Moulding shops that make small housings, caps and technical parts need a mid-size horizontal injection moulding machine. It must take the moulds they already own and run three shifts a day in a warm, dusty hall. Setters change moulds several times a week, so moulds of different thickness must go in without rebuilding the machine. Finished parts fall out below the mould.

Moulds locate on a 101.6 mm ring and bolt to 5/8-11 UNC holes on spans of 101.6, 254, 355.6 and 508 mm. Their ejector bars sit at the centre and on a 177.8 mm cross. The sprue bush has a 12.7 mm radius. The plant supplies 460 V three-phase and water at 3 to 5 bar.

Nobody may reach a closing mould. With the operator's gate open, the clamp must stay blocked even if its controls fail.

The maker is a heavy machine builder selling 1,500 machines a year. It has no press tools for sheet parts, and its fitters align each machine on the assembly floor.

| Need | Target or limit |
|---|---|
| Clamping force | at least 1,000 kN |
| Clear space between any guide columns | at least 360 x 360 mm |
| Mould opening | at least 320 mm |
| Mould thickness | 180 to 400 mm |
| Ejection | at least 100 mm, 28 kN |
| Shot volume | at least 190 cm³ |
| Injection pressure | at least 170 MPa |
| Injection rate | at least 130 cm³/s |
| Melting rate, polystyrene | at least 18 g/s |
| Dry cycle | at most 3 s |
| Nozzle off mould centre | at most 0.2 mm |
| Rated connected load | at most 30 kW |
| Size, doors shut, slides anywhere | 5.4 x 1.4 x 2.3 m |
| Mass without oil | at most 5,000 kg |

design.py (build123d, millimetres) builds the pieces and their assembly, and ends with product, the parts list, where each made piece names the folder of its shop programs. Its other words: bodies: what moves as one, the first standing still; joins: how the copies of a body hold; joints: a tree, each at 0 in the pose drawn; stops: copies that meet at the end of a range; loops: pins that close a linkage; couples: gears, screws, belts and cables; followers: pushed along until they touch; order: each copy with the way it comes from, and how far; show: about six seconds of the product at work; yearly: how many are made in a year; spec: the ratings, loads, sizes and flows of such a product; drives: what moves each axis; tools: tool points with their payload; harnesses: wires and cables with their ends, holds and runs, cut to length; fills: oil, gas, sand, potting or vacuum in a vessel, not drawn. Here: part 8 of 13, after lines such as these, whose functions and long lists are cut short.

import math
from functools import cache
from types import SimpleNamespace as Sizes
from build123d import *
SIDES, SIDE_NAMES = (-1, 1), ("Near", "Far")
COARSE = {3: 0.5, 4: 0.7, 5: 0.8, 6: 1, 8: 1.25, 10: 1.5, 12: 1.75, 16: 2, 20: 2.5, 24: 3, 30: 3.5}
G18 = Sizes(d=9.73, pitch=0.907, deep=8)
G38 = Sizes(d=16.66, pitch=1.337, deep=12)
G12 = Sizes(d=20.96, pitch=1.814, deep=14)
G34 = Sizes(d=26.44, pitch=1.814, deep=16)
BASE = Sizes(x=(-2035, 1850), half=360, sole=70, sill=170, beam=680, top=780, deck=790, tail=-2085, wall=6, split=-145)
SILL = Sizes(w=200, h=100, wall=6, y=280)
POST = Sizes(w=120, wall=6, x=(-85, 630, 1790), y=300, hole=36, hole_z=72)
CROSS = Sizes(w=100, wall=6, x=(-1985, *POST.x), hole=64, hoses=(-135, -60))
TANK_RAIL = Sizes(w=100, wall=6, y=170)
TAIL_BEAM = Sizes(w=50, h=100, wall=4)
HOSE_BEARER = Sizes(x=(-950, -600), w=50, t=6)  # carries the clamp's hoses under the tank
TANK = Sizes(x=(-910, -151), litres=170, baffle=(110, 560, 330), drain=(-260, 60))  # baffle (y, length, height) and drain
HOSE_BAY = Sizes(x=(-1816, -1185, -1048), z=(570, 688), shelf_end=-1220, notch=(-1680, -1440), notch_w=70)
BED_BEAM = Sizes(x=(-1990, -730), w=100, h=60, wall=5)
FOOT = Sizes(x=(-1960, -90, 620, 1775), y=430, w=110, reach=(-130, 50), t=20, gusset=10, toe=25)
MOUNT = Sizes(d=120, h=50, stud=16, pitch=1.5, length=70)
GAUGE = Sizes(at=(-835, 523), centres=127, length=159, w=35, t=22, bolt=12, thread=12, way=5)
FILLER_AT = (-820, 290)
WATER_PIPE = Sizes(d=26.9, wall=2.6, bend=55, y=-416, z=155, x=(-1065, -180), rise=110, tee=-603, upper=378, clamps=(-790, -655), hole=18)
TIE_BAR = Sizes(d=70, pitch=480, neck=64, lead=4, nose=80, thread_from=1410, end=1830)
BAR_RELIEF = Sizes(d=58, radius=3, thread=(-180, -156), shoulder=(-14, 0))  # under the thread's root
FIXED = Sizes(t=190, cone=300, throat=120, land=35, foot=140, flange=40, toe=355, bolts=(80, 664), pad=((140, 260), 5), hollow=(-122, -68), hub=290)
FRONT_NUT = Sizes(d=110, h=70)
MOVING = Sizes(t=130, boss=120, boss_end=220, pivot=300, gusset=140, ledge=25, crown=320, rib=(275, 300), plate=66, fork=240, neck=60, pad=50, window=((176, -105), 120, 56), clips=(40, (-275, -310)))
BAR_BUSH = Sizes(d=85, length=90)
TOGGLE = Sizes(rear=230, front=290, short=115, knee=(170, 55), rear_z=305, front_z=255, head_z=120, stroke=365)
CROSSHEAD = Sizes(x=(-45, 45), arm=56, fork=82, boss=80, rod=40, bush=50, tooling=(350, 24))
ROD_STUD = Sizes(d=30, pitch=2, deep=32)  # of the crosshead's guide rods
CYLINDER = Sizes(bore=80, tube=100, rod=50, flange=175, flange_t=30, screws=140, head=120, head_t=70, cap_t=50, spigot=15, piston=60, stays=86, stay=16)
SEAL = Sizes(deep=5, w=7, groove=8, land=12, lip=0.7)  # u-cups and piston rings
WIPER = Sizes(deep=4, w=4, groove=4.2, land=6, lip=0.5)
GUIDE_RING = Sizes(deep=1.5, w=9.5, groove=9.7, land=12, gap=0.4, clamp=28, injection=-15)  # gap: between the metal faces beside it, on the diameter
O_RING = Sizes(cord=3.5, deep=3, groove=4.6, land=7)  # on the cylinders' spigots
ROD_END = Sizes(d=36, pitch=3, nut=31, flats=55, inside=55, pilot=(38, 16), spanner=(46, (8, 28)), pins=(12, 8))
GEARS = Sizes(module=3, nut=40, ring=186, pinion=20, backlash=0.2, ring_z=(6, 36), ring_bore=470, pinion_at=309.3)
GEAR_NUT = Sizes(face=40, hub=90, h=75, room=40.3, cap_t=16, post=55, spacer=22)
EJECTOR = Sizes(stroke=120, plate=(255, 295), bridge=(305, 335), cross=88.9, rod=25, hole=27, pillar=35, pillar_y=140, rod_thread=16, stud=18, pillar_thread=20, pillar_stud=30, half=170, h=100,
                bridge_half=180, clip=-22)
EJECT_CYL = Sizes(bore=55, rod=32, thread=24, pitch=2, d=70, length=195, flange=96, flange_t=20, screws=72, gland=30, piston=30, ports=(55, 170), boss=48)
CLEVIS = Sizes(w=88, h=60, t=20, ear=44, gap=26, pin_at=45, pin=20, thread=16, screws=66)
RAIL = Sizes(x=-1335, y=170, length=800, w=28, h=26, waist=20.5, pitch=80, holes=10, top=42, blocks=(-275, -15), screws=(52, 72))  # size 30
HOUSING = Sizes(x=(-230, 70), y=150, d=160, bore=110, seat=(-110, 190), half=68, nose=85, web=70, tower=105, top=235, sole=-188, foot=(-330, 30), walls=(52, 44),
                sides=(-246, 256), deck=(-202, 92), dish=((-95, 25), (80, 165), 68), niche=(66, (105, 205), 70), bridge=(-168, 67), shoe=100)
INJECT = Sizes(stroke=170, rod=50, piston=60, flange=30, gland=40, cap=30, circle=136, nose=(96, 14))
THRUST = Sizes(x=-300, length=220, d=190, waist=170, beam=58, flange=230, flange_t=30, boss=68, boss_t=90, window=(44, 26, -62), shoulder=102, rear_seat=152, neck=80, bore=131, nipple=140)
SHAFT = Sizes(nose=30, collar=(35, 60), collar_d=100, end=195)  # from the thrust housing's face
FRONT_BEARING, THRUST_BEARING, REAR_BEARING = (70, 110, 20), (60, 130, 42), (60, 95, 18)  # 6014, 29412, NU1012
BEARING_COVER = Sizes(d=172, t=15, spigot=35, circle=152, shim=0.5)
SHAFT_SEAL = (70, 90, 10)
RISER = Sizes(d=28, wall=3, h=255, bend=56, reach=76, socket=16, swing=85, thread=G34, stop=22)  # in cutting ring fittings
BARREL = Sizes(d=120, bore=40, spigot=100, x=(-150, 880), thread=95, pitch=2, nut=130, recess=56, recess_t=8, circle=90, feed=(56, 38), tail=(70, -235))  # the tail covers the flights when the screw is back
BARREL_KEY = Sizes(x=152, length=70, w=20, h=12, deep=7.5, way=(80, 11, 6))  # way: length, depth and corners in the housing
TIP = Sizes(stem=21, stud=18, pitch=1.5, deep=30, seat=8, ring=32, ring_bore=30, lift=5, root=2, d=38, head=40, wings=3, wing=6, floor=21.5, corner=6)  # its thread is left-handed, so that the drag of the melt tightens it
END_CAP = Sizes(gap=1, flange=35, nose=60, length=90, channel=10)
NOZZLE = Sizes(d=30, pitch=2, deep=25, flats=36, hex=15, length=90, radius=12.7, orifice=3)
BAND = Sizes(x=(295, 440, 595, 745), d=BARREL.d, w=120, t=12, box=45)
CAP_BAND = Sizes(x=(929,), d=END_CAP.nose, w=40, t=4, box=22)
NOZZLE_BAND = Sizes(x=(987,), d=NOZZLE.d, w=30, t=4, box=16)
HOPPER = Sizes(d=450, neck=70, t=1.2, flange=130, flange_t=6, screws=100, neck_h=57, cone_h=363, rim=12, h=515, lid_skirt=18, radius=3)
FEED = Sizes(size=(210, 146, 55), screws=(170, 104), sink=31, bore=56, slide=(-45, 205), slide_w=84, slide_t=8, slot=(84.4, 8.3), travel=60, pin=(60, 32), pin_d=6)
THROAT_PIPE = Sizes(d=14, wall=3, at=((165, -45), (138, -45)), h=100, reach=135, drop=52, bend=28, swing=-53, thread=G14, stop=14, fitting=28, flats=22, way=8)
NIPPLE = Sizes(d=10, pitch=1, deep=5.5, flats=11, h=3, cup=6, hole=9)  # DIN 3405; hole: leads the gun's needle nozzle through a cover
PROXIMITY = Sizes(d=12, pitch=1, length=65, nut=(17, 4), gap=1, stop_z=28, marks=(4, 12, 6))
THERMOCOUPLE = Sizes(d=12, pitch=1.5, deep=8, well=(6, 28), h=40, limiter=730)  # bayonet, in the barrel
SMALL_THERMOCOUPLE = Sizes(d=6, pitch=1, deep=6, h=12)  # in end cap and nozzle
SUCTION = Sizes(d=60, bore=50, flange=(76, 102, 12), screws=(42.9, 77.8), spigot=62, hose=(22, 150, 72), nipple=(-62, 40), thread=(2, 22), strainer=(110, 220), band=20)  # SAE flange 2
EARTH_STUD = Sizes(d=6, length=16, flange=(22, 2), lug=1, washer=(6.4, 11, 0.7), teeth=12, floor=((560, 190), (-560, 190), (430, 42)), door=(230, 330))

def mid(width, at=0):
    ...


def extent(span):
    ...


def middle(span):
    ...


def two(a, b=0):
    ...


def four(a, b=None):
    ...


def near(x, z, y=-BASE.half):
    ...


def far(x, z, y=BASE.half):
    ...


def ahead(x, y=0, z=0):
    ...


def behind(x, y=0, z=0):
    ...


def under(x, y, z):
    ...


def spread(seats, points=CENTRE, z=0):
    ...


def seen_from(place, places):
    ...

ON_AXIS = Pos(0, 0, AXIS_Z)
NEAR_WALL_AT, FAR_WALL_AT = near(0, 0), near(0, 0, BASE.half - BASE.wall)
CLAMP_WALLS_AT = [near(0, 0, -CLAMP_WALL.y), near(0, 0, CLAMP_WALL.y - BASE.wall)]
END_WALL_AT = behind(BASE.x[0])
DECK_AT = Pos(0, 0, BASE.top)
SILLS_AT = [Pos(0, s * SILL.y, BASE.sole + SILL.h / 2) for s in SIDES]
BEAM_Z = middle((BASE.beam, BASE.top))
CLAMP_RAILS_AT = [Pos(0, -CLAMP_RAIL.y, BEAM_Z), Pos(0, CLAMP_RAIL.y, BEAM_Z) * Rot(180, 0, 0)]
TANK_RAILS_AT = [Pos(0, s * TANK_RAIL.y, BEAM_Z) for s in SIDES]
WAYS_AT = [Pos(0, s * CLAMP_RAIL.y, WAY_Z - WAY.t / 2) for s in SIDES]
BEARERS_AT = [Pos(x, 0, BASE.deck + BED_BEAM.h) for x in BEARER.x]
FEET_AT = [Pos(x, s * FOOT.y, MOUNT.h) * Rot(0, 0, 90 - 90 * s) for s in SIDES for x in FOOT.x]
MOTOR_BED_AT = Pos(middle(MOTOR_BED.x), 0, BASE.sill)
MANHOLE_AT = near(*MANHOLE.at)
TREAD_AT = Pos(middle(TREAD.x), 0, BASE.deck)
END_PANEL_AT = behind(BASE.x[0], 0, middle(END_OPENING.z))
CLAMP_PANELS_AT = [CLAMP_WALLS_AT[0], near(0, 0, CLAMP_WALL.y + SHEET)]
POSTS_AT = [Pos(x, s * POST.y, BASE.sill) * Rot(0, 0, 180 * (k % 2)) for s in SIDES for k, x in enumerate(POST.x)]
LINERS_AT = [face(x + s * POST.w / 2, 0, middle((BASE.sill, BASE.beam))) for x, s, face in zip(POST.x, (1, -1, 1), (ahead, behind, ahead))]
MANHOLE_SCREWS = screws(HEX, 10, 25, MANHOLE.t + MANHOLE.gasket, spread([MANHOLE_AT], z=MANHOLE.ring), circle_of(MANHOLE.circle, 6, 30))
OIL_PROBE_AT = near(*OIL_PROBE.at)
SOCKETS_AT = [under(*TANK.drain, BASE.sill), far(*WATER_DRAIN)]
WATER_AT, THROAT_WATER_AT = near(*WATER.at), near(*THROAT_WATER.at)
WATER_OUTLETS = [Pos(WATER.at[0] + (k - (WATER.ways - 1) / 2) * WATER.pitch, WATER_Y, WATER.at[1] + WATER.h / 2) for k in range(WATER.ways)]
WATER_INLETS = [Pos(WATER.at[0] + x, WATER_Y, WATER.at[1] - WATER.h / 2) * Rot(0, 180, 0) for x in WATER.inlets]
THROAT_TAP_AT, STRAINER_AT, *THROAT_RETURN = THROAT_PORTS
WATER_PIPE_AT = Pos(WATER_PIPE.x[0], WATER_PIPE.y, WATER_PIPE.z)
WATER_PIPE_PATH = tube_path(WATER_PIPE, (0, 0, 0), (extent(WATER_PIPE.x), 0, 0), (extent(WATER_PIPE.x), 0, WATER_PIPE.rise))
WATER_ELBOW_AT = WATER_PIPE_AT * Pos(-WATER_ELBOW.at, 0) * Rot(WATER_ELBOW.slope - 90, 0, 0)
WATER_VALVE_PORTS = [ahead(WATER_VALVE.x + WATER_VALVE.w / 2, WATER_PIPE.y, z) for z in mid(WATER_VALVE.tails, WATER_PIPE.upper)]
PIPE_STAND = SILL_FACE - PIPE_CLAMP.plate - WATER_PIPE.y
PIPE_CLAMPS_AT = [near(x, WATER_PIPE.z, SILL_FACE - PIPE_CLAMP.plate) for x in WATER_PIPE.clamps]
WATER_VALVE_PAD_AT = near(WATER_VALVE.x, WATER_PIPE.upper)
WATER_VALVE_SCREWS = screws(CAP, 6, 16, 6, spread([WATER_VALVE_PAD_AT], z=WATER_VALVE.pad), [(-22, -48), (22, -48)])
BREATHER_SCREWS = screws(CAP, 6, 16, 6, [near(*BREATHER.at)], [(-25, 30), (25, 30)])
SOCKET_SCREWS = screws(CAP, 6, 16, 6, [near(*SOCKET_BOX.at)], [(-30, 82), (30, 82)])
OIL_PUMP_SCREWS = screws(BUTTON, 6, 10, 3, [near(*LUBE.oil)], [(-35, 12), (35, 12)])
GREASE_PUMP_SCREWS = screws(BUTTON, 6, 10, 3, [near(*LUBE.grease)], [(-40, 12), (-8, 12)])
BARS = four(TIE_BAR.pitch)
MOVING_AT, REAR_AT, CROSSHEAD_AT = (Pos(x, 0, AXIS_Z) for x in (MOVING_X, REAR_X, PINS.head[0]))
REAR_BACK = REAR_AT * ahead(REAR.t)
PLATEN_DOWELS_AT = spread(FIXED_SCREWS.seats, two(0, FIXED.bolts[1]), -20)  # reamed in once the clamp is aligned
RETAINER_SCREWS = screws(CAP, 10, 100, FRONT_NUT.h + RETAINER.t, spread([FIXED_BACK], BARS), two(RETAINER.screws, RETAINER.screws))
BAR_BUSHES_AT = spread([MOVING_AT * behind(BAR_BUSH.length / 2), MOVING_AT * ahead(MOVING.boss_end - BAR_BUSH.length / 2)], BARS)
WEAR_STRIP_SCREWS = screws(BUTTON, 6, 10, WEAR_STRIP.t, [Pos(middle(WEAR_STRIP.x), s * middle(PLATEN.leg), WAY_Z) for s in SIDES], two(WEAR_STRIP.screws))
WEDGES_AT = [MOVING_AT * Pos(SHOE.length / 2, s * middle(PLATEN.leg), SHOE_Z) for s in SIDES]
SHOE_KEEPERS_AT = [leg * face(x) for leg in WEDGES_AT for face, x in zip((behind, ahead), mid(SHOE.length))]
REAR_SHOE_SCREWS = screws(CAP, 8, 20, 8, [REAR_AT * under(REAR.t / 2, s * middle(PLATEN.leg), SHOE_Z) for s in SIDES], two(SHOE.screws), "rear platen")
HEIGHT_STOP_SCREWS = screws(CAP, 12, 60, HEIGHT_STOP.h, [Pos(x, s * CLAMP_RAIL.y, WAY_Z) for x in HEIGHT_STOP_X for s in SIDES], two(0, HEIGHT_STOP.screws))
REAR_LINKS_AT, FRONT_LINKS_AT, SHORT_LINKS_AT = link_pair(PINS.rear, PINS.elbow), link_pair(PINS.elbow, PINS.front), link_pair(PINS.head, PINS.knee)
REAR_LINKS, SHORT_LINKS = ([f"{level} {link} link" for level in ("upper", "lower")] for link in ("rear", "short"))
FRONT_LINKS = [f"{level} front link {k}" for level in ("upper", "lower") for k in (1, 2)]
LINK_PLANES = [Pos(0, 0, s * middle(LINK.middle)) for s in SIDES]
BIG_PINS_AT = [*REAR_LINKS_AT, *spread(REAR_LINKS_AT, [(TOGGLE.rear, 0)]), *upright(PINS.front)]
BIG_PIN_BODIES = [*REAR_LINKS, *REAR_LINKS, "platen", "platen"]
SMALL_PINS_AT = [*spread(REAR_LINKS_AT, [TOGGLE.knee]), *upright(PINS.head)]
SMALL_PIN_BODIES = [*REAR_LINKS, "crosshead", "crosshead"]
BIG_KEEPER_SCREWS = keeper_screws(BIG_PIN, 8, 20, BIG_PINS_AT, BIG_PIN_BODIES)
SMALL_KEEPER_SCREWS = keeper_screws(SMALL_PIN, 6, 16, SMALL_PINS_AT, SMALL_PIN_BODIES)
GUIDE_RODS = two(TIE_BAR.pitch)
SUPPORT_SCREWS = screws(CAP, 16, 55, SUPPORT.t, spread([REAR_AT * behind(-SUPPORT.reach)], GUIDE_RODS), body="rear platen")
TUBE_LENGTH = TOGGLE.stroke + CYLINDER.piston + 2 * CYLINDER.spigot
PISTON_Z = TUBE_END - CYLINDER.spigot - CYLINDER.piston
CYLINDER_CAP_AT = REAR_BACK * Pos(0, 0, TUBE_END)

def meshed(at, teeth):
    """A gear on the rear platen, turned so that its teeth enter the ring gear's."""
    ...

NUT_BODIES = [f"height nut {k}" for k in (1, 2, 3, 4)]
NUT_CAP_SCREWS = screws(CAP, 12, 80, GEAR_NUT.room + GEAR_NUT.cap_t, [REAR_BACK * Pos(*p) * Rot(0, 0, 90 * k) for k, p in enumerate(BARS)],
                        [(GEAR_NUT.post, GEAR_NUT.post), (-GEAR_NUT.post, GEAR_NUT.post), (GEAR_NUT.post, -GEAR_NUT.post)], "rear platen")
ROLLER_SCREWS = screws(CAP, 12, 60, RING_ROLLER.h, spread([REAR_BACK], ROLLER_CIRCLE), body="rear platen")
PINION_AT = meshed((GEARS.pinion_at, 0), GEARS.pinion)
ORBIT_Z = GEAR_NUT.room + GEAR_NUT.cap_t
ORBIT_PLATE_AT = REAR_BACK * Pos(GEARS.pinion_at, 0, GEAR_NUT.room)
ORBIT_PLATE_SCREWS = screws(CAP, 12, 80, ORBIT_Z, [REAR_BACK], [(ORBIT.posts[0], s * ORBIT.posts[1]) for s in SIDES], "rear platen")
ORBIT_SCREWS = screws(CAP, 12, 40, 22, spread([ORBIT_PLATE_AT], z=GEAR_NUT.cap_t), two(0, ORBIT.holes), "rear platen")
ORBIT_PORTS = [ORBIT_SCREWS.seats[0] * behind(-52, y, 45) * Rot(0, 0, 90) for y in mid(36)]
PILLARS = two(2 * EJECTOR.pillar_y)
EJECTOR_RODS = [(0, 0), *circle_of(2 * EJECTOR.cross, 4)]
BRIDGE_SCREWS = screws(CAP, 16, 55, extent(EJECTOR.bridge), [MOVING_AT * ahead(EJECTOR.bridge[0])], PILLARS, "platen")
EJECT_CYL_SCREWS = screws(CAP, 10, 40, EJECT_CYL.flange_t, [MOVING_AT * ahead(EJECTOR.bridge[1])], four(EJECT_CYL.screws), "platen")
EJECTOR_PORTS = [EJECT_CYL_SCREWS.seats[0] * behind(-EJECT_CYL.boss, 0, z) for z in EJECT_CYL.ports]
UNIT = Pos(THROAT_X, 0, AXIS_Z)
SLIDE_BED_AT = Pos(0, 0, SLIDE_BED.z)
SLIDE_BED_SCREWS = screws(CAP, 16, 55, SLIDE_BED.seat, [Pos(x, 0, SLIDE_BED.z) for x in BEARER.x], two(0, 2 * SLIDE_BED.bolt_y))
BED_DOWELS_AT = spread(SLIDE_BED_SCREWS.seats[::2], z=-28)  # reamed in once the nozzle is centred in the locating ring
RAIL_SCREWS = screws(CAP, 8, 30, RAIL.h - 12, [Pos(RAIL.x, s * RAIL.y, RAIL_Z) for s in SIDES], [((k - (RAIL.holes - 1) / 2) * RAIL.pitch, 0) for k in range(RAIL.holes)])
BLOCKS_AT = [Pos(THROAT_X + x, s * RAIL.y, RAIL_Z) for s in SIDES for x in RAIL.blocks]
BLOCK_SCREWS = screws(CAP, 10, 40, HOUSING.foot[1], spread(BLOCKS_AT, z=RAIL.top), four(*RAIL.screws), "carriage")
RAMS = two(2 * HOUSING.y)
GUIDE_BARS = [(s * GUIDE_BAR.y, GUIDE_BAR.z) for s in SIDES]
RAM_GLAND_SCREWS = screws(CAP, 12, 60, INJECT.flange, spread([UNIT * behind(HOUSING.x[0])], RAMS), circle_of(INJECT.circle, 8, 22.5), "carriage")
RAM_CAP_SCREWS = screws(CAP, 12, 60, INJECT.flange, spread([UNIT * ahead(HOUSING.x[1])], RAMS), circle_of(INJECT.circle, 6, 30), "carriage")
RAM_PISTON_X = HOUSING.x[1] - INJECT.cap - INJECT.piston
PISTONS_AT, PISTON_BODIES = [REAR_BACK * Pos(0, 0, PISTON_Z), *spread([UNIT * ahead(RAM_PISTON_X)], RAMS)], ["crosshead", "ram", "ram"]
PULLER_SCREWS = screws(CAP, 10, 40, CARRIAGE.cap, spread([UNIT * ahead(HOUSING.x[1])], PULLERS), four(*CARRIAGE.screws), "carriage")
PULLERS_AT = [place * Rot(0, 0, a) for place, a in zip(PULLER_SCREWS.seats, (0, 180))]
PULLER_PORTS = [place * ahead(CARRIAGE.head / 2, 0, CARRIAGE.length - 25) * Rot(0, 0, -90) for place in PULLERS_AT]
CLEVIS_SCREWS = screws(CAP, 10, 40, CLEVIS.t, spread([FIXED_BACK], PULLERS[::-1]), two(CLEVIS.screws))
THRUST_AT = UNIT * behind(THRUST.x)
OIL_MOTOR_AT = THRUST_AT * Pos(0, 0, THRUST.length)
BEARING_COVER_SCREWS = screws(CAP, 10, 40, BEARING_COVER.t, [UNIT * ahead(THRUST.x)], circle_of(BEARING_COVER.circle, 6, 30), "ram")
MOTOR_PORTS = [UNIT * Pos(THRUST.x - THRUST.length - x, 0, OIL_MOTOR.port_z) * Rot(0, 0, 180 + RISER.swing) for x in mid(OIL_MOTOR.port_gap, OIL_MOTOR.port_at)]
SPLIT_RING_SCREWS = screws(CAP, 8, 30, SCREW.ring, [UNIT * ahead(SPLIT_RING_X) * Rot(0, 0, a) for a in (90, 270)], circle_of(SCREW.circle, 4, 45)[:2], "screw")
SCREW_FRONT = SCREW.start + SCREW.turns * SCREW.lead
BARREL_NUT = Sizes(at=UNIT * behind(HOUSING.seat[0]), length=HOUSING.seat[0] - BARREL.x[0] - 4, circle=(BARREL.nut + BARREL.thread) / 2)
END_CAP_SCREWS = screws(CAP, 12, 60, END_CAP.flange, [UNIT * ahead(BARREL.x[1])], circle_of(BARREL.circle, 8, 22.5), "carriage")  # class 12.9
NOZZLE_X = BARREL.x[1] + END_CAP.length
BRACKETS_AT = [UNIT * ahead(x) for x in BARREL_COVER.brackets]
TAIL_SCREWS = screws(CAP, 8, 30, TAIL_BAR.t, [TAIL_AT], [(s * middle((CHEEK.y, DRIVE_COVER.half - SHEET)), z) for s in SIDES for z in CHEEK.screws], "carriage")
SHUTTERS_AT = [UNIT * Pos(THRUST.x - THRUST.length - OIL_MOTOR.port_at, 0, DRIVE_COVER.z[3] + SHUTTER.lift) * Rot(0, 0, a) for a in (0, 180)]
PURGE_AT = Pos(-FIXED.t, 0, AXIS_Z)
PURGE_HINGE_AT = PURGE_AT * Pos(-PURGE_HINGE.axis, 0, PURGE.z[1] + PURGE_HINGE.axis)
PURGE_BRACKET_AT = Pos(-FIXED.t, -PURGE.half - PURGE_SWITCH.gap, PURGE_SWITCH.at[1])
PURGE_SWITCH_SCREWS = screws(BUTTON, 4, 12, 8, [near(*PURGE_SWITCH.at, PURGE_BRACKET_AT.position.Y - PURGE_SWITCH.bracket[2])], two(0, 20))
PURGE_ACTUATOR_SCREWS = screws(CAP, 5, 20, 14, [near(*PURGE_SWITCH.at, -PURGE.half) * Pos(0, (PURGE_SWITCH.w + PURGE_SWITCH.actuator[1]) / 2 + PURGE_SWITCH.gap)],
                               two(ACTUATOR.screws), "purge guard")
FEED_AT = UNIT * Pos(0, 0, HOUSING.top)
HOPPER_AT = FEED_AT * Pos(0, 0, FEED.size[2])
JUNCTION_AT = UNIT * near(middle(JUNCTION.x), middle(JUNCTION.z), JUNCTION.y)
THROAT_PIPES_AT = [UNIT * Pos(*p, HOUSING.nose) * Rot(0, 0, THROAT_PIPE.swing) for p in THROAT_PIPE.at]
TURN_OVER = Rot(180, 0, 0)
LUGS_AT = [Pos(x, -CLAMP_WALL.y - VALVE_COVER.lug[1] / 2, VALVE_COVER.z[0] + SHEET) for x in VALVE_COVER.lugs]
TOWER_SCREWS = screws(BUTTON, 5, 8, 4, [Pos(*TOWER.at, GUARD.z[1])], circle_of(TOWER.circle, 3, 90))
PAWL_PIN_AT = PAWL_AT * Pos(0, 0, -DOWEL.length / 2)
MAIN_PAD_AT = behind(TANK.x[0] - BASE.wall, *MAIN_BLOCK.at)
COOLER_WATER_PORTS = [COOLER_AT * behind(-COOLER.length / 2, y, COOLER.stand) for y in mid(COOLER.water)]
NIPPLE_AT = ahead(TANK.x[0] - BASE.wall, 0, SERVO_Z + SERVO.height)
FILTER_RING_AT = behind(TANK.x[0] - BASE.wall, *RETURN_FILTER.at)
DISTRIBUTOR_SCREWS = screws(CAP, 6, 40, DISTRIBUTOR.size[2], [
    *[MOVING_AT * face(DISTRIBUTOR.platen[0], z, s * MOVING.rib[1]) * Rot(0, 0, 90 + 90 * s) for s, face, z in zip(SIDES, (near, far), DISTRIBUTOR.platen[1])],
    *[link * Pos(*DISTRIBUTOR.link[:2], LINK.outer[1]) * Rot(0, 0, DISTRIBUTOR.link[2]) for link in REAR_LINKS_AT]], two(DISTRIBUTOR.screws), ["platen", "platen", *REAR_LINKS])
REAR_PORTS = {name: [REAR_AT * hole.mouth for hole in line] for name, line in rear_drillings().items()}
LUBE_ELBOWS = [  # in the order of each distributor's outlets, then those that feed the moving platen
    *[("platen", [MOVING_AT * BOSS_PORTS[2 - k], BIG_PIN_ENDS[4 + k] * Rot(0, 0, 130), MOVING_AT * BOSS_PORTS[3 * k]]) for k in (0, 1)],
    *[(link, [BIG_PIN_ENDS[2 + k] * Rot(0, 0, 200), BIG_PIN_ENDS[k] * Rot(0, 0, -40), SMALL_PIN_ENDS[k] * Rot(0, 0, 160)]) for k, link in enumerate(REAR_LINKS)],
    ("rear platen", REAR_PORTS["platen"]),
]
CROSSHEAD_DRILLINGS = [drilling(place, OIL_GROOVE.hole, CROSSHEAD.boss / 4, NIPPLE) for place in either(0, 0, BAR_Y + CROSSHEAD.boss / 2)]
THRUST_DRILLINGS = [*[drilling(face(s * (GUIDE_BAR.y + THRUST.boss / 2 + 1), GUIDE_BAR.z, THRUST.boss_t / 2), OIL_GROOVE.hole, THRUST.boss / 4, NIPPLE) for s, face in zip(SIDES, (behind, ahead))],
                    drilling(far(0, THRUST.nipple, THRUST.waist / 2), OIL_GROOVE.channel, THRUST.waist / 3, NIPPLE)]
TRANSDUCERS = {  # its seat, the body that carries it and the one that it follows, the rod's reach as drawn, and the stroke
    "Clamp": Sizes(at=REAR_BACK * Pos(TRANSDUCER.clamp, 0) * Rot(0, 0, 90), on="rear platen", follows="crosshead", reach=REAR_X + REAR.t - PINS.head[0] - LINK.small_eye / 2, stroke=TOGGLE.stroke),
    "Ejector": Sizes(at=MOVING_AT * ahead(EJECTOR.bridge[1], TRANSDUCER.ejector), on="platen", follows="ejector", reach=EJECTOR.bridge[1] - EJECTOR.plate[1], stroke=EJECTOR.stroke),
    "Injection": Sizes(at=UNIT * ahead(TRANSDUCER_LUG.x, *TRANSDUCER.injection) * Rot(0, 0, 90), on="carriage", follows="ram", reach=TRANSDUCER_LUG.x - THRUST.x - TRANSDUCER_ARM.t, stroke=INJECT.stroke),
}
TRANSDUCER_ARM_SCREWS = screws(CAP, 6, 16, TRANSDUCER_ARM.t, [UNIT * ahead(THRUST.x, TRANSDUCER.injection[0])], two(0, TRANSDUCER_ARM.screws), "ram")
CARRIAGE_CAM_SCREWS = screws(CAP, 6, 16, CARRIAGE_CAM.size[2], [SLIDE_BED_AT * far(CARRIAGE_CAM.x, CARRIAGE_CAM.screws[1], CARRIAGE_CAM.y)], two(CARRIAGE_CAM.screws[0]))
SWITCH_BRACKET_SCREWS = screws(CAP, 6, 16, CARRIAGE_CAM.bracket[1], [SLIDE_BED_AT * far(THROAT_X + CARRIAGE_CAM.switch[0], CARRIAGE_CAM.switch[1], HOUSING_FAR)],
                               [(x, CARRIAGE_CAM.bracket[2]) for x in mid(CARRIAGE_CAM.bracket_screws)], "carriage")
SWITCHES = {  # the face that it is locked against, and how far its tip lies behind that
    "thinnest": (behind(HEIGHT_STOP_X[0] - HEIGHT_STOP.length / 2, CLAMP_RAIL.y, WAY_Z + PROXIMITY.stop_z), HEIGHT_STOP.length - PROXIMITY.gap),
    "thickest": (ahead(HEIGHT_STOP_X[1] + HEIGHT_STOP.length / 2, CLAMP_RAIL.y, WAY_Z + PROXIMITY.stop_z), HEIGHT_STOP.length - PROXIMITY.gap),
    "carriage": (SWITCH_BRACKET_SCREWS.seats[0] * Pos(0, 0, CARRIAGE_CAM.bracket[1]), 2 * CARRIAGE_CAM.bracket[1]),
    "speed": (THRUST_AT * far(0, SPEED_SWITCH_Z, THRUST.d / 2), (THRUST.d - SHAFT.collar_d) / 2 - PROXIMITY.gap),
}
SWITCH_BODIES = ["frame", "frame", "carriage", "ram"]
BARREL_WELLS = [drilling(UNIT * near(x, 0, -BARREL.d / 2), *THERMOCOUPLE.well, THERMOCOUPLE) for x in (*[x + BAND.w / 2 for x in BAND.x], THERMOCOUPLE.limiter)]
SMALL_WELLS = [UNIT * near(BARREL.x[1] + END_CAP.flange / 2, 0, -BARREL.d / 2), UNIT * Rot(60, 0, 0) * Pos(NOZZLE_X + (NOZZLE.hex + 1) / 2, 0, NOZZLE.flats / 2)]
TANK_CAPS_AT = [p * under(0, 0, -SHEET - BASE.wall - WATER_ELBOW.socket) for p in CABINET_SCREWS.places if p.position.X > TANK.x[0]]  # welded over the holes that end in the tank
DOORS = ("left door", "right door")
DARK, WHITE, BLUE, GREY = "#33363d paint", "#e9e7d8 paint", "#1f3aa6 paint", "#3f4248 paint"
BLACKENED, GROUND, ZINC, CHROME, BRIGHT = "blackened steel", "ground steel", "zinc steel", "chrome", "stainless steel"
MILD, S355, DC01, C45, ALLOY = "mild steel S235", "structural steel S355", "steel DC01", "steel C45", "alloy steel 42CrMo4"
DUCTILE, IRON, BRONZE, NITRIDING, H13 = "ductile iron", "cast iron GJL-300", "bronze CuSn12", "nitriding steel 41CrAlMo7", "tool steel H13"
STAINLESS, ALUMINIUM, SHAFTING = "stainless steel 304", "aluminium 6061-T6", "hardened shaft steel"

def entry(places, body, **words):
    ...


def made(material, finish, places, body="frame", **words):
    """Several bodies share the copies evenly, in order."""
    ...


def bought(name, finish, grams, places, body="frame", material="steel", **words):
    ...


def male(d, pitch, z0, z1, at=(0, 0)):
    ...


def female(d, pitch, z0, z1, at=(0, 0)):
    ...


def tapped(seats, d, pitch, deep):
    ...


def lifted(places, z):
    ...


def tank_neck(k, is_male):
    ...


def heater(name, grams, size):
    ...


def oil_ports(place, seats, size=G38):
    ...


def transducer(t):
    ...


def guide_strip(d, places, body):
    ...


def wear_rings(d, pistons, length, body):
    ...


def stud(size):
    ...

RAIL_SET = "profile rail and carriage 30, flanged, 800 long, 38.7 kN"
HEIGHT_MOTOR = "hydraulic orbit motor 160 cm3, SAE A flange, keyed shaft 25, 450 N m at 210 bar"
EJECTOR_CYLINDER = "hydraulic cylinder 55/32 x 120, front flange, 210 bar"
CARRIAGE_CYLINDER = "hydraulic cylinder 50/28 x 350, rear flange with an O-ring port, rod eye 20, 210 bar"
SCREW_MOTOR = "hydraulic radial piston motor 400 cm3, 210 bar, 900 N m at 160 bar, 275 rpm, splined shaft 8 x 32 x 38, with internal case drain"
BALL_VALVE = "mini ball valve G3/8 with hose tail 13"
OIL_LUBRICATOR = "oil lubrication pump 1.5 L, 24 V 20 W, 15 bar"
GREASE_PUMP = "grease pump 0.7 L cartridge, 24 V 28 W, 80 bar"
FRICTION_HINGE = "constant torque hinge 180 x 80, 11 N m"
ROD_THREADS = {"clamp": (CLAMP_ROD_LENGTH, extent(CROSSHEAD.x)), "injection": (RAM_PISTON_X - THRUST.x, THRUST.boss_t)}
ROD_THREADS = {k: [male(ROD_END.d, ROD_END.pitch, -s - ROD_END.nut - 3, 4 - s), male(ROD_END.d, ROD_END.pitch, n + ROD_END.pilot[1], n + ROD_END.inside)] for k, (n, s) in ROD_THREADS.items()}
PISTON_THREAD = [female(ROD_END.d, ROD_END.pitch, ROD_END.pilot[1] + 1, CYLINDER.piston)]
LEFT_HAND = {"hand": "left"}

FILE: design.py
TAPS_AT = [*WATER_OUTLETS, THROAT_TAP_AT, *WATER_INLETS]
TOWER_AT = TOWER_SCREWS.seats[0]
STUD_BODIES = ["frame"] * len(EARTH_STUD.floor) + list(DOORS)
LID_AT = HOPPER_AT * Pos(0, 0, HOPPER.h)

PIECES = {
    # base weldment
    "Sill": made(MILD, DARK, SILLS_AT),
    "Cross member": made(MILD, DARK, [Pos(x, 0, BASE.sole + CROSS.w / 2) for x in CROSS.x]),
    "Upper cross member": made(MILD, DARK, [Pos(x, 0, BEAM_Z) for x in POST.x[1:]]),
    "Cable post": made(MILD, DARK, POSTS_AT[::3]),
    "Base post": made(MILD, DARK, POSTS_AT[1:3] + POSTS_AT[4:]),
    "Clamp rail": made(MILD, DARK, CLAMP_RAILS_AT),
    "Tank rail": made(MILD, DARK, TANK_RAILS_AT),
    "Tail beam": made(MILD, DARK, Pos(BASE.tail + TAIL_BEAM.w / 2, 0, BEAM_Z)),
    "Hose bearer": made(MILD, DARK, [Pos(x, 0, BASE.sole + 2 * SILL.wall) for x in HOSE_BEARER.x]),
    "Near wall": made(MILD, DARK, NEAR_WALL_AT),
    "Far wall": made(MILD, DARK, FAR_WALL_AT),
    "Tank front wall": made(MILD, DARK, behind(TANK.x[1])),
    "Tank rear wall": made(MILD, DARK, ahead(TANK.x[0])),
    "End wall": made(MILD, DARK, END_WALL_AT),
    "Tank floor": made(MILD, DARK, Pos(0, 0, BASE.sill)),
    "Deck": made(MILD, DARK, DECK_AT),
    "Hose shelf": made(MILD, DARK, Pos(0, BASE.wall - BASE.half, HOSE_BAY.z[1])),
    "Near clamp wall": made(MILD, DARK, CLAMP_WALLS_AT[0]),
    "Far clamp wall": made(MILD, DARK, CLAMP_WALLS_AT[1]),
    "Way": made(S355, GREY, WAYS_AT),
    "Bed beam": made(MILD, DARK, [Pos(middle(BED_BEAM.x), s * TANK_RAIL.y, BASE.deck + BED_BEAM.h / 2) for s in SIDES]),
    "Bed bearer": made(MILD, DARK, BEARERS_AT),
    "Motor bed": made(MILD, DARK, MOTOR_BED_AT),
    "Manifold pad": made(MILD, DARK, MAIN_PAD_AT),
    "Water valve pad": made(MILD, DARK, WATER_VALVE_PAD_AT),
    "Lube pad": made(MILD, DARK, CLAMP_WALLS_AT[0]),

    "Cover lug": made(MILD, DARK, LUGS_AT),
    "Pipe clamp plate": made(MILD, DARK, PIPE_CLAMPS_AT),
    "Foot plate": made(MILD, DARK, FEET_AT),
    "Foot gusset": made(MILD, DARK, spread(FEET_AT, two(FOOT.w - 3 * FOOT.gusset), FOOT.t)),
    "Manhole ring": made(MILD, DARK, MANHOLE_AT),
    "Tank baffle": made(MILD, DARK, near(TANK.x[0], BASE.sill + BASE.wall, TANK.baffle[0])),
    "Weld socket": made(MILD, DARK, SOCKETS_AT),
    "Suction nipple": made(MILD, DARK, NIPPLE_AT, threads=[male(SUCTION.d, SUCTION.thread[0], SUCTION.nipple[1] - SUCTION.thread[1], SUCTION.nipple[1])]),
    "Filter ring": made(MILD, DARK, FILTER_RING_AT),
    # panels and fittings of the base
    "Machine mount": bought("machine mount 120, stud M16 x 1.5 x 70, 700 kg", GREY, 1750, FEET_AT, threads=[male(MOUNT.stud, MOUNT.pitch, 0, MOUNT.length - 10)]),
    "Mount nut": entry(lifted(FEET_AT, FOOT.t), "frame", bought="ISO4032 M16x1.5"),
    "Pump panel": made(DC01, DARK, NEAR_WALL_AT),
    "Vent panel": made(DC01, DARK, NEAR_WALL_AT),
    "Clamp panel": made(DC01, DARK, CLAMP_PANELS_AT),
    "End panel": made(DC01, DARK, END_PANEL_AT),
    "Chute liner": made(STAINLESS, BRIGHT, LINERS_AT[:2]),
    "Base end panel": made(DC01, DARK, LINERS_AT[2]),
    "Tread plate": made("aluminium 5052-H32", "aluminium", TREAD_AT),
    "Tank cover": made(ALUMINIUM, "aluminium", MANHOLE_SCREWS.seats),
    "Tank gasket": made("rubber NBR", "black rubber", MANHOLE_SCREWS.seats),
    "Level gauge": bought("oil level gauge 127 mm centres, M12 x 12", "black paint", 110, near(*GAUGE.at), material="aluminium"),
    "Gauge bolt": bought("banjo bolt M12 with seals, for an oil level gauge", ZINC, 35, spread([near(*GAUGE.at)], two(0, GAUGE.centres)), threads=[male(GAUGE.bolt, COARSE[GAUGE.bolt], -GAUGE.thread, 0)]),
    "Oil thermocouple": bought("screw-in thermocouple type K, angled, G1/2 with bonded seal, 100 long", BRIGHT, 150, OIL_PROBE_AT, threads=stud(G12)),
    "Filler cap": bought("filler cap G3/4 with sieve", ZINC, 250, Pos(*FILLER_AT, BASE.deck), threads=stud(G34)),
    "Breather": bought("spin-on tank breather, 10 micron, with wall head", GREY, 1800, BREATHER_SCREWS.seats),
    "Water manifold": made(ALUMINIUM, "aluminium", WATER_AT),
    "Throat water block": made(ALUMINIUM, "aluminium", THROAT_WATER_AT),
    "Ball valve": bought(BALL_VALVE, "nickel", 110, TAPS_AT, material="brass", threads=stud(G38)),
    "Blue valve lever": bought(BALL_VALVE, "#2f6fc0 plastic", 6, TAPS_AT[:-2], material="PA6"),
    "Red valve lever": bought(BALL_VALVE, "#c8452f plastic", 6, TAPS_AT[-2:], material="PA6"),
    "Water strainer": bought("water strainer G3/8 with hose tail", "brass", 420, STRAINER_AT, material="brass", threads=stud(G38)),
    "Water pipe": made(MILD, GREY, WATER_PIPE_AT),
    "Water elbow": bought("socket weld elbow 26.9 with hose tail 13", GREY, 210, WATER_ELBOW_AT),
    "Pipe cap": bought("socket weld cap 26.9", GREY, 55, [WATER_PIPE_AT * Pos(WATER_PIPE_PATH.points[-1]), *TANK_CAPS_AT]),
    "Hose tail": bought("hose tail 13, G3/8", "brass", 45, [*WATER_VALVE_PORTS, *COOLER_WATER_PORTS, SOCKETS_AT[1] * under(0, 0, -BASE.wall), *THROAT_RETURN], material="brass", threads=stud(G38)),
    "Water branch": made(MILD, GREY, Pos(WATER_PIPE.tee, WATER_PIPE.y, WATER_PIPE.z)),
    "Pipe clamp": bought("pipe clamp half 26.9, heavy series", "black plastic", 45, [p * half for half in (Pos(), Pos(0, 0, 2 * PIPE_STAND) * TURN_OVER) for p in PIPE_CLAMPS_AT], material="PP"),
    "Water valve": bought("solenoid water valve DN20, 24 V 8 W, with wall foot", GREY, 1400, WATER_VALVE_SCREWS.seats, material="brass",
                          threads=oil_ports(WATER_VALVE_SCREWS.seats[0], WATER_VALVE_PORTS)),
    "Socket box": bought("switched auxiliary socket box 460 V 16 A, 3P+E, IP54", "#d9d9d2 plastic", 900, SOCKET_SCREWS.seats, material="PC"),
    "Oil lubricator": bought(OIL_LUBRICATOR, "#deded8 paint", 1900, OIL_PUMP_SCREWS.seats, threads=tank_neck(0, False)),
    "Lubricator tank": bought(OIL_LUBRICATOR, "#c9b3a8 plastic", 300, OIL_PUMP_SCREWS.seats, material="PC", threads=tank_neck(0, True)),
    "Grease pump": bought(GREASE_PUMP, "#deded8 paint", 1800, GREASE_PUMP_SCREWS.seats, threads=tank_neck(1, False)),
    "Grease tank": bought(GREASE_PUMP, "#0a6fe0 plastic", 200, GREASE_PUMP_SCREWS.seats, material="PP", threads=tank_neck(1, True)),
    # platens and tie bars
    "Fixed platen": made(DUCTILE, GREY, ON_AXIS),
    "Moving platen": made(DUCTILE, GREY, MOVING_AT, "platen", threads=tapped(spread([ahead(MOVING.t)], PILLARS), EJECTOR.pillar_thread, COARSE[EJECTOR.pillar_thread], EJECTOR.pillar_stud + 2)),
    "Rear platen": made(DUCTILE, GREY, REAR_AT, "rear platen", threads=tapped(spread([behind(0)], GUIDE_RODS), ROD_STUD.d, ROD_STUD.pitch, 35)),
    "Tie bar": made(ALLOY, CHROME, spread([ON_AXIS * ahead(0)], BARS),
                    threads=[male(TIE_BAR.neck, TIE_BAR.lead, -FIXED.t - TIE_BAR.nose, BAR_RELIEF.thread[0]), male(TIE_BAR.d, TIE_BAR.lead, TIE_BAR.thread_from, TIE_BAR.end)]),
    "Front nut": made(C45, BLACKENED, RETAINER_SCREWS.seats, threads=[female(TIE_BAR.neck, TIE_BAR.lead, 0, FRONT_NUT.h)]),
    "Nut retainer": made(MILD, GREY, lifted(RETAINER_SCREWS.seats, FRONT_NUT.h)),
    "Tie bar bush": made(BRONZE, "bronze", BAR_BUSHES_AT, "platen"),
    "Tie bar wiper": bought("rod wiper 70 x 78 x 4, polyurethane", "blue rubber", 4, lifted(BAR_BUSHES_AT, BAR_BUSH.length / 2 - WIPER.land), "platen", "rubber PU"),
    "Platen shoe": made(BRONZE, "bronze", REAR_SHOE_SCREWS.seats, "rear platen"),
    "Platen slipper": made(BRONZE, "bronze", WEDGES_AT, "platen"),
    "Shoe wedge": made(C45, BLACKENED, WEDGES_AT, "platen"),
    "Shoe keeper": made(MILD, BLACKENED, SHOE_KEEPERS_AT, "platen"),
    "Wear strip": made("spring steel", GROUND, WEAR_STRIP_SCREWS.seats),
    "Height stop": made(MILD, BLACKENED, HEIGHT_STOP_SCREWS.seats),
    # lubrication
    "Lube distributor": bought("single-line piston distributor, 3 outlets", "aluminium", 110, DISTRIBUTOR_SCREWS.seats, DISTRIBUTOR_SCREWS.bodies[::2], "aluminium"),
    "Lube elbow": bought("compression elbow R1/8 for lubrication tube", "brass", 16, [p for _, seats in LUBE_ELBOWS for p in seats], [body for body, seats in LUBE_ELBOWS for _ in seats], "brass", threads=stud(G18)),
    "Lube union": bought("compression union R1/8 for lubrication tube", "brass", 14, [*REAR_PORTS["links"], REAR_PORTS["oil"][0], REAR_PORTS["grease"][0]], "rear platen", "brass", threads=stud(G18)),
    "Grease nipple": bought("flush grease nipple DIN3405 A M10 x 1", ZINC, 5, [place * hole.mouth for place, holes in ((CROSSHEAD_AT, CROSSHEAD_DRILLINGS), (THRUST_AT, THRUST_DRILLINGS)) for hole in holes],
                            ["crosshead"] * 2 + ["ram"] * 3, threads=stud(NIPPLE)),
    # sensors
    **{f"{name} transducer{part}": row for name, t in TRANSDUCERS.items() for part, row in transducer(t).items()},
    "Transducer arm": made(MILD, ZINC, TRANSDUCER_ARM_SCREWS.seats, "ram"),
    "Proximity switch": bought("inductive proximity switch M12, 24 V, range 4", "chrome", 30, [face * Pos(0, 0, -tip) for face, tip in SWITCHES.values()], SWITCH_BODIES, "brass",
                               threads=[male(PROXIMITY.d, PROXIMITY.pitch, 0, PROXIMITY.length - 8)]),
    "Thin nut": bought("thin hexagon nut DIN439 M12 x 1", "chrome", 4, [face for face, _ in SWITCHES.values()], SWITCH_BODIES, "brass", threads=[female(PROXIMITY.d, PROXIMITY.pitch, 0, PROXIMITY.nut[1])]),
    "Switch bracket": made(MILD, ZINC, SWITCH_BRACKET_SCREWS.seats, "carriage"),
    "Carriage cam": made(MILD, ZINC, CARRIAGE_CAM_SCREWS.seats),
    "Thermocouple": bought("bayonet thermocouple type K, angled, with adapter M12 x 1.5", BRIGHT, 45, [well.mouth for well in BARREL_WELLS], "carriage", threads=stud(THERMOCOUPLE)),
    "Small thermocouple": bought("screw-in thermocouple type K, angled, M6", BRIGHT, 6, SMALL_WELLS, "carriage", threads=stud(SMALL_THERMOCOUPLE)),
    # toggle
    "Rear link": made(DUCTILE, GREY, REAR_LINKS_AT, REAR_LINKS),
    "Front link": made(DUCTILE, GREY, [p * q for p in FRONT_LINKS_AT for q in LINK_PLANES], FRONT_LINKS),
    "Short link": made(DUCTILE, GREY, SHORT_LINKS_AT, SHORT_LINKS),
    "Link bush": made("bronze CuAl10", "bronze", [p * q * Pos(x, 0) for p in FRONT_LINKS_AT for q in LINK_PLANES for x in (0, TOGGLE.front)]
                      + [p * q for p in REAR_LINKS_AT for q in LINK_PLANES], [*FRONT_LINKS, "rear platen", "rear platen"]),
    "Short link bush": made("bronze CuAl10", "bronze", [link * end for link in SHORT_LINKS_AT for end in (Pos(), Pos(TOGGLE.short, 0) * Rot(0, 0, 180))], SHORT_LINKS),
    "Toggle pin": made(ALLOY, GROUND, BIG_PINS_AT, BIG_PIN_BODIES),
    "Crosshead pin": made(ALLOY, GROUND, SMALL_PINS_AT, SMALL_PIN_BODIES),
    "Toggle pin keeper": made(MILD, BLACKENED, BIG_KEEPER_SCREWS.seats, BIG_PIN_BODIES),
    "Crosshead pin keeper": made(MILD, BLACKENED, SMALL_KEEPER_SCREWS.seats, SMALL_PIN_BODIES),
    "Crosshead": made(DUCTILE, GREY, CROSSHEAD_AT, "crosshead"),
    "Guide bush": made(BRONZE, "bronze", [place * Rot(0, 0, a) for pair in (spread([CROSSHEAD_AT * ahead(0)], GUIDE_RODS), spread([THRUST_AT], GUIDE_BARS, THRUST.boss_t / 2))
                                          for place, a in zip(pair, (180, 0))], ["crosshead", "ram"]),
    "Guide rod": made(SHAFTING, CHROME, spread([REAR_AT * behind(0)], GUIDE_RODS), "rear platen", threads=[male(ROD_STUD.d, ROD_STUD.pitch, -ROD_STUD.deep, 0)]),
    "Guide support": made(IRON, GREY, SUPPORT_SCREWS.seats, "rear platen"),
    # clamp cylinder
    "Clamp gland": made(DUCTILE, GREY, REAR_BACK, "rear platen", threads=tapped(spread([Pos()], four(CYLINDER.stays), CYLINDER.head_t), CYLINDER.stay, COARSE[CYLINDER.stay], 25)),
    "Clamp tube": made(S355, GREY, REAR_BACK * Pos(0, 0, CYLINDER.head_t), "rear platen"),
    "Clamp cap": made(C45, GREY, CYLINDER_CAP_AT, "rear platen"),
    "Stay rod": made(ALLOY, BLACKENED, spread([REAR_BACK], four(CYLINDER.stays), CYLINDER.head_t), "rear platen",
                     threads=[male(CYLINDER.stay, COARSE[CYLINDER.stay], *span) for span in ((-24, 4), mid(40, TUBE_LENGTH + CYLINDER.cap_t))]),
    "Stay nut": entry(spread([CYLINDER_CAP_AT], four(CYLINDER.stays), CYLINDER.cap_t), "rear platen", bought="ISO4032 M16"),
    "Clamp rod": made(SHAFTING, CHROME, CROSSHEAD_AT * ahead(CROSSHEAD.x[1]), "crosshead", threads=ROD_THREADS["clamp"]),
    "Clamp piston": made(DUCTILE, GROUND, PISTONS_AT[0], "crosshead", threads=PISTON_THREAD),
    "Piston bore seal": entry(lifted(PISTONS_AT, ROD_END.pilot[1] / 2), PISTON_BODIES, bought="ORING 38x2.5"),
    "Clamp piston seal": bought("hydraulic piston seal 80 x 70 x 7, polyurethane, 400 bar", "blue rubber", 10, REAR_BACK * Pos(0, 0, PISTON_Z + CYLINDER.piston / 2), "crosshead", "rubber PU"),
    "Clamp wear ring": wear_rings(CYLINDER.bore, PISTONS_AT[:1], CYLINDER.piston, "crosshead"),
    "Rod guide ring": guide_strip(CYLINDER.rod, lifted([REAR_BACK], GUIDE_RING.clamp) + lifted(RAM_GLAND_SCREWS.seats, GUIDE_RING.injection), ["rear platen", "carriage", "carriage"]),
    "Rod seal": bought("hydraulic rod seal 50 x 60 x 7, polyurethane, 400 bar", "blue rubber", 7, lifted([REAR_BACK, *RAM_GLAND_SCREWS.seats], SEAL.land), ["rear platen", "carriage", "carriage"], "rubber PU"),
    "Rod wiper": bought("rod wiper 50 x 58 x 4, polyurethane", "blue rubber", 3, [REAR_BACK * under(0, 0, WIPER.land - CYLINDER.spigot), *lifted(RAM_GLAND_SCREWS.seats, INJECT.flange - WIPER.land)],
                        ["rear platen", "carriage", "carriage"], "rubber PU"),
    "Clamp tube seal": entry([REAR_BACK * Pos(0, 0, CYLINDER.head_t + O_RING.land), CYLINDER_CAP_AT * under(0, 0, -O_RING.land)], "rear platen", bought="ORING 74x3.5"),
    "Injection bore seal": entry([s * under(0, 0, -O_RING.land) for s in RAM_GLAND_SCREWS.seats + RAM_CAP_SCREWS.seats], "carriage", bought="ORING 108x3.5"),
    "Rod nut": bought("self-locking hexagon nut M36 x 3", BLACKENED, 390, [CROSSHEAD_AT * behind(CROSSHEAD.x[0]), *spread([THRUST_AT], RAMS, THRUST.boss_t)],
                      ["crosshead", "ram", "ram"], threads=[female(ROD_END.d, ROD_END.pitch, 0, ROD_END.nut)]),
    # mould height drive
    "Geared nut": made(DUCTILE, BLACKENED, [meshed(p, GEARS.nut) for p in BARS], NUT_BODIES, threads=[female(TIE_BAR.d, TIE_BAR.lead, 0, GEAR_NUT.h)]),
    "Nut cap": made(MILD, GREY, lifted(NUT_CAP_SCREWS.seats, GEAR_NUT.room), "rear platen"),
    "Cap spacer": made(C45, BLACKENED, lifted(NUT_CAP_SCREWS.places + ORBIT_PLATE_SCREWS.places, -ORBIT_Z), "rear platen"),
    "Ring gear": made(C45, BLACKENED, REAR_BACK, "ring gear"),
    "Ring roller": bought("double flanged track roller 50 x 42, bore 12, needle bearing", GROUND, 620, ROLLER_SCREWS.seats, "rear platen"),
    "Height pinion": made(C45, BLACKENED, PINION_AT, "height motor"),
    "Height motor plate": made(MILD, GREY, ORBIT_PLATE_AT, "rear platen"),
    "Height motor": bought(HEIGHT_MOTOR, "black paint", 6800, ORBIT_SCREWS.seats, "rear platen", threads=oil_ports(ORBIT_SCREWS.seats[0], ORBIT_PORTS)),
    "Height motor shaft": bought(HEIGHT_MOTOR, GROUND, 400, PINION_AT, "height motor"),
    # ejector
    "Ejector plate": made(C45, BLACKENED, MOVING_AT * ahead(EJECTOR.plate[0]), "ejector",
                          threads=[*[female(EJECTOR.rod_thread, COARSE[EJECTOR.rod_thread], 0, EJECTOR.stud, p) for p in EJECTOR_RODS],
                                   female(EJECT_CYL.thread, EJECT_CYL.pitch, EJECTOR.stud + 3, extent(EJECTOR.plate))]),
    "Ejector bush": made(BRONZE, "bronze", spread([MOVING_AT * ahead(middle(EJECTOR.plate))], PILLARS), "ejector"),
    "Ejector rod": made(C45, GROUND, spread([MOVING_AT * ahead(0)], EJECTOR_RODS), "ejector", threads=[male(EJECTOR.rod_thread, COARSE[EJECTOR.rod_thread], EJECTOR.plate[0], EJECTOR.plate[0] + EJECTOR.stud)]),
    "Ejector pillar": made(SHAFTING, CHROME, spread([MOVING_AT * ahead(MOVING.t)], PILLARS), "platen", threads=[male(EJECTOR.pillar_thread, COARSE[EJECTOR.pillar_thread], -EJECTOR.pillar_stud, 0)]),
    "Ejector bridge": made(C45, GREY, BRIDGE_SCREWS.seats, "platen"),
    "Ejector cylinder": bought(EJECTOR_CYLINDER, GREY, 4200, EJECT_CYL_SCREWS.seats, "platen", threads=oil_ports(EJECT_CYL_SCREWS.seats[0], EJECTOR_PORTS)),
    "Ejector cylinder rod": bought(EJECTOR_CYLINDER, CHROME, 1800, EJECT_CYL_SCREWS.seats, "ejector",
                                   threads=[male(EJECT_CYL.thread, EJECT_CYL.pitch, EJECTOR.plate[1] - EJECTOR.bridge[1] - EJECTOR.stud, EJECTOR.plate[1] - EJECTOR.bridge[1])]),
    # injection carriage
    "Slide bed": made(IRON, WHITE, SLIDE_BED_AT),
    "Bed shim": made(STAINLESS, BRIGHT, SLIDE_BED_SCREWS.seats),
    "Dowel": entry([*PLATEN_DOWELS_AT, *BED_DOWELS_AT, PAWL_PIN_AT], "frame", bought="ISO2338 12x50"),
    "Guide rail": bought(RAIL_SET, GROUND, 3576, RAIL_SCREWS.seats, material="bearing steel"),
    "Guide block": bought(RAIL_SET, GROUND, 1090, BLOCKS_AT, "carriage", "bearing steel", threads=tapped(spread([Pos()], BLOCK_SCREWS.holes, RAIL.top), 10, COARSE[10], 16)),
    "Injection housing": made(DUCTILE, WHITE, UNIT, "carriage"),
    "Injection gland": made(DUCTILE, WHITE, RAM_GLAND_SCREWS.seats, "carriage"),
    "Injection cap": made(C45, WHITE, RAM_CAP_SCREWS.seats, "carriage"),
    "Injection piston": made(DUCTILE, GROUND, PISTONS_AT[1:], "ram", threads=PISTON_THREAD),
    "Injection piston seal": bought("hydraulic piston seal 110 x 100 x 7, polyurethane, 400 bar", "blue rubber", 14, spread([UNIT * ahead(RAM_PISTON_X + INJECT.piston / 2)], RAMS), "ram", "rubber PU"),
    "Injection wear ring": wear_rings(HOUSING.bore, PISTONS_AT[1:], INJECT.piston, "ram"),
    "Injection rod": made(SHAFTING, CHROME, spread([UNIT * ahead(THRUST.x)], RAMS), "ram", threads=ROD_THREADS["injection"]),
    "Guide bar": made(SHAFTING, CHROME, spread([UNIT * behind(HOUSING.x[0])], GUIDE_BARS), "carriage"),
    "Tail bar": made(MILD, WHITE, TAIL_SCREWS.seats, "carriage"),
    "Carriage cylinder": bought(CARRIAGE_CYLINDER, WHITE, 7000, PULLERS_AT, "carriage", threads=oil_ports(PULLERS_AT[0], PULLER_PORTS[:1])),
    "Carriage cylinder rod": bought(CARRIAGE_CYLINDER, CHROME, 4800, PULLER_SCREWS.seats),
    "Rod clevis": made(DUCTILE, GREY, CLEVIS_SCREWS.seats),
    "Clevis pin": bought("shoulder screw 20 x 43, M16", BLACKENED, 200, [s * far(0, CLEVIS.pin_at, CLEVIS.h / 2) for s in CLEVIS_SCREWS.seats],
                         threads=[male(16, COARSE[16], -CLEVIS.h, -(CLEVIS.h + CLEVIS.gap) / 2)]),
    # screw drive
    "Thrust housing": made(DUCTILE, WHITE, THRUST_AT, "ram", threads=tapped(seen_from(THRUST_AT, SWITCHES["speed"][:1]), PROXIMITY.d, PROXIMITY.pitch, (THRUST.d - THRUST_BEARING[1]) / 2)),
    "Bearing cover": made(C45, BLACKENED, BEARING_COVER_SCREWS.seats, "ram"),
    "Bearing shim": made(STAINLESS, BRIGHT, BEARING_COVER_SCREWS.seats, "ram"),
    "Shaft seal": bought("radial shaft seal 70 x 90 x 10", "black rubber", 45, lifted(BEARING_COVER_SCREWS.seats, BEARING_COVER.t - SHAFT_SEAL[2]), "ram", "rubber NBR"),
    "Drive shaft": made(ALLOY, GROUND, THRUST_AT, "screw"),
    "Front bearing inner": entry(THRUST_AT * Pos(0, 0, SHAFT.collar[0] - FRONT_BEARING[2]), "screw", bought="BEARING 6014"),
    "Front bearing outer": entry(THRUST_AT * Pos(0, 0, SHAFT.collar[0] - FRONT_BEARING[2]), "ram", bought="BEARING 6014"),
    "Thrust bearing inner": bought("spherical roller thrust bearing 29412", GROUND, 1700, THRUST_AT * Pos(0, 0, SHAFT.collar[1]), "screw", "bearing steel"),
    "Thrust bearing outer": bought("spherical roller thrust bearing 29412", GROUND, 900, THRUST_AT * Pos(0, 0, SHAFT.collar[1]), "ram", "bearing steel"),
    "Rear bearing inner": bought("cylindrical roller bearing NU1012", GROUND, 150, THRUST_AT * Pos(0, 0, THRUST.rear_seat), "screw", "bearing steel"),
    "Rear bearing outer": bought("cylindrical roller bearing NU1012", GROUND, 330, THRUST_AT * Pos(0, 0, THRUST.rear_seat), "ram", "bearing steel"),
    "Screw motor": bought(SCREW_MOTOR, GREY, 43500, OIL_MOTOR_AT, "ram", threads=oil_ports(OIL_MOTOR_AT, MOTOR_PORTS, RISER.thread)),
    "Screw motor shaft": bought(SCREW_MOTOR, GROUND, 1500, OIL_MOTOR_AT, "screw"),
    "Motor pipe": made(MILD, WHITE, MOTOR_PORTS, "ram"),
    # barrel and screw
    "Barrel": made(NITRIDING, BLACKENED, UNIT * ahead(0), "carriage", threads=[male(BARREL.thread, BARREL.pitch, BARREL.x[0], HOUSING.seat[0] + 1)]),
    "Barrel nut": made(C45, BLACKENED, BARREL_NUT.at, "carriage", threads=[female(BARREL.thread, BARREL.pitch, 0, BARREL_NUT.length)]),

    "Barrel key": bought("parallel key 20 x 12 x 70", GROUND, 124, UNIT * Pos(BARREL_KEY.x, 0, BARREL_KEY.deep - BARREL.spigot / 2), "carriage"),
    "Plasticising screw": made(NITRIDING, GROUND, UNIT * ahead(0), "screw", threads=[female(TIP.stud, TIP.pitch, SCREW_FRONT - TIP.deep - 1, SCREW_FRONT) | LEFT_HAND]),
    "Split ring": made(C45, BLACKENED, SPLIT_RING_SCREWS.seats, "screw"),
    "Ring seat": made(H13, GROUND, UNIT * ahead(SCREW_FRONT), "screw"),
    "Check ring": made(H13, GROUND, UNIT * ahead(SCREW_FRONT + TIP.seat), "check ring"),
    "Screw tip": made(H13, GROUND, UNIT * ahead(SCREW_FRONT), "screw", threads=[male(TIP.stud, TIP.pitch, -TIP.deep, 0) | LEFT_HAND]),
    "Barrel end cap": made(ALLOY, BLACKENED, END_CAP_SCREWS.seats, "carriage", threads=[female(NOZZLE.d, NOZZLE.pitch, END_CAP.length - NOZZLE.deep, END_CAP.length)]),
    "Nozzle": made(ALLOY, GROUND, UNIT * ahead(NOZZLE_X), "carriage", threads=[male(NOZZLE.d, NOZZLE.pitch, -NOZZLE.deep, 0)]),
    "Barrel heater": heater("band heater ceramic, 120 x 120, 2800 W, 460 V", 1700, BAND),
    "End cap heater": heater("band heater mica, 60 x 40, 400 W, 230 V", 170, CAP_BAND),
    "Nozzle heater": heater("band heater mica, 30 x 30, 150 W, 230 V", 80, NOZZLE_BAND),
    "Cover bracket": made(MILD, ZINC, BRACKETS_AT, "carriage"),
    "Barrel cover": made(DC01, WHITE, UNIT, "carriage"),
    "Purge guard": made(DC01, BLUE, PURGE_AT, "purge guard"),
    "Purge hinge": bought(FRICTION_HINGE, "black paint", 250, PURGE_HINGE_AT),
    "Purge hinge leaf": bought(FRICTION_HINGE, "black paint", 220, PURGE_HINGE_AT, "purge guard"),
    "Purge switch bracket": made(DC01, BLUE, PURGE_BRACKET_AT),
    "Purge actuator": bought("coded actuator for a small safety switch", "#6a3a2c plastic", 22, PURGE_ACTUATOR_SCREWS.seats, "purge guard", "PA6"),
    "Purge switch": bought("small coded safety switch 24 V, 2 NC", "#c9b98a plastic", 90, PURGE_SWITCH_SCREWS.seats, material="PA6"),
    "Drive cover": made(DC01, WHITE, UNIT, "carriage"),
    "Drive cover end": made(DC01, WHITE, UNIT, "carriage"),
    "Coupling guard": made(DC01, WHITE, UNIT, "carriage"),
    "Slot shutter": made(ALUMINIUM, WHITE, SHUTTERS_AT, "ram"),
    # hopper and fittings of the injection unit
    "Hopper base": made(MILD, DARK, FEED_AT, "carriage"),
    "Hopper slide": made(MILD, BLACKENED, FEED_AT, "hopper slide"),
    "Slide pin": entry(FEED_AT * Pos(*FEED.pin, -13), "carriage", bought="ISO2338 6x20"),
    "Hopper flange": made(STAINLESS, BRIGHT, HOPPER_AT, "carriage"),
    "Hopper cone": made(STAINLESS, BRIGHT, HOPPER_AT, "carriage"),
    "Hopper drum": made(STAINLESS, BRIGHT, HOPPER_AT * Pos(0, 0, HOPPER.cone_h + HOPPER.rim), "carriage"),
    "Hopper lid": made(STAINLESS, BRIGHT, LID_AT, "carriage"),
    "Lid handle": made(STAINLESS, BRIGHT, LID_AT * Pos(0, 0, HOPPER.t), "carriage"),
    "Throat pipe": made(MILD, WHITE, THROAT_PIPES_AT, "carriage"),
    "Throat pipe fitting": bought("cutting ring fitting 14, R1/4", WHITE, 65, THROAT_PIPES_AT, "carriage", threads=stud(THROAT_PIPE.thread)),
    "Junction box": made(DC01, WHITE, JUNCTION_AT, "carriage"),
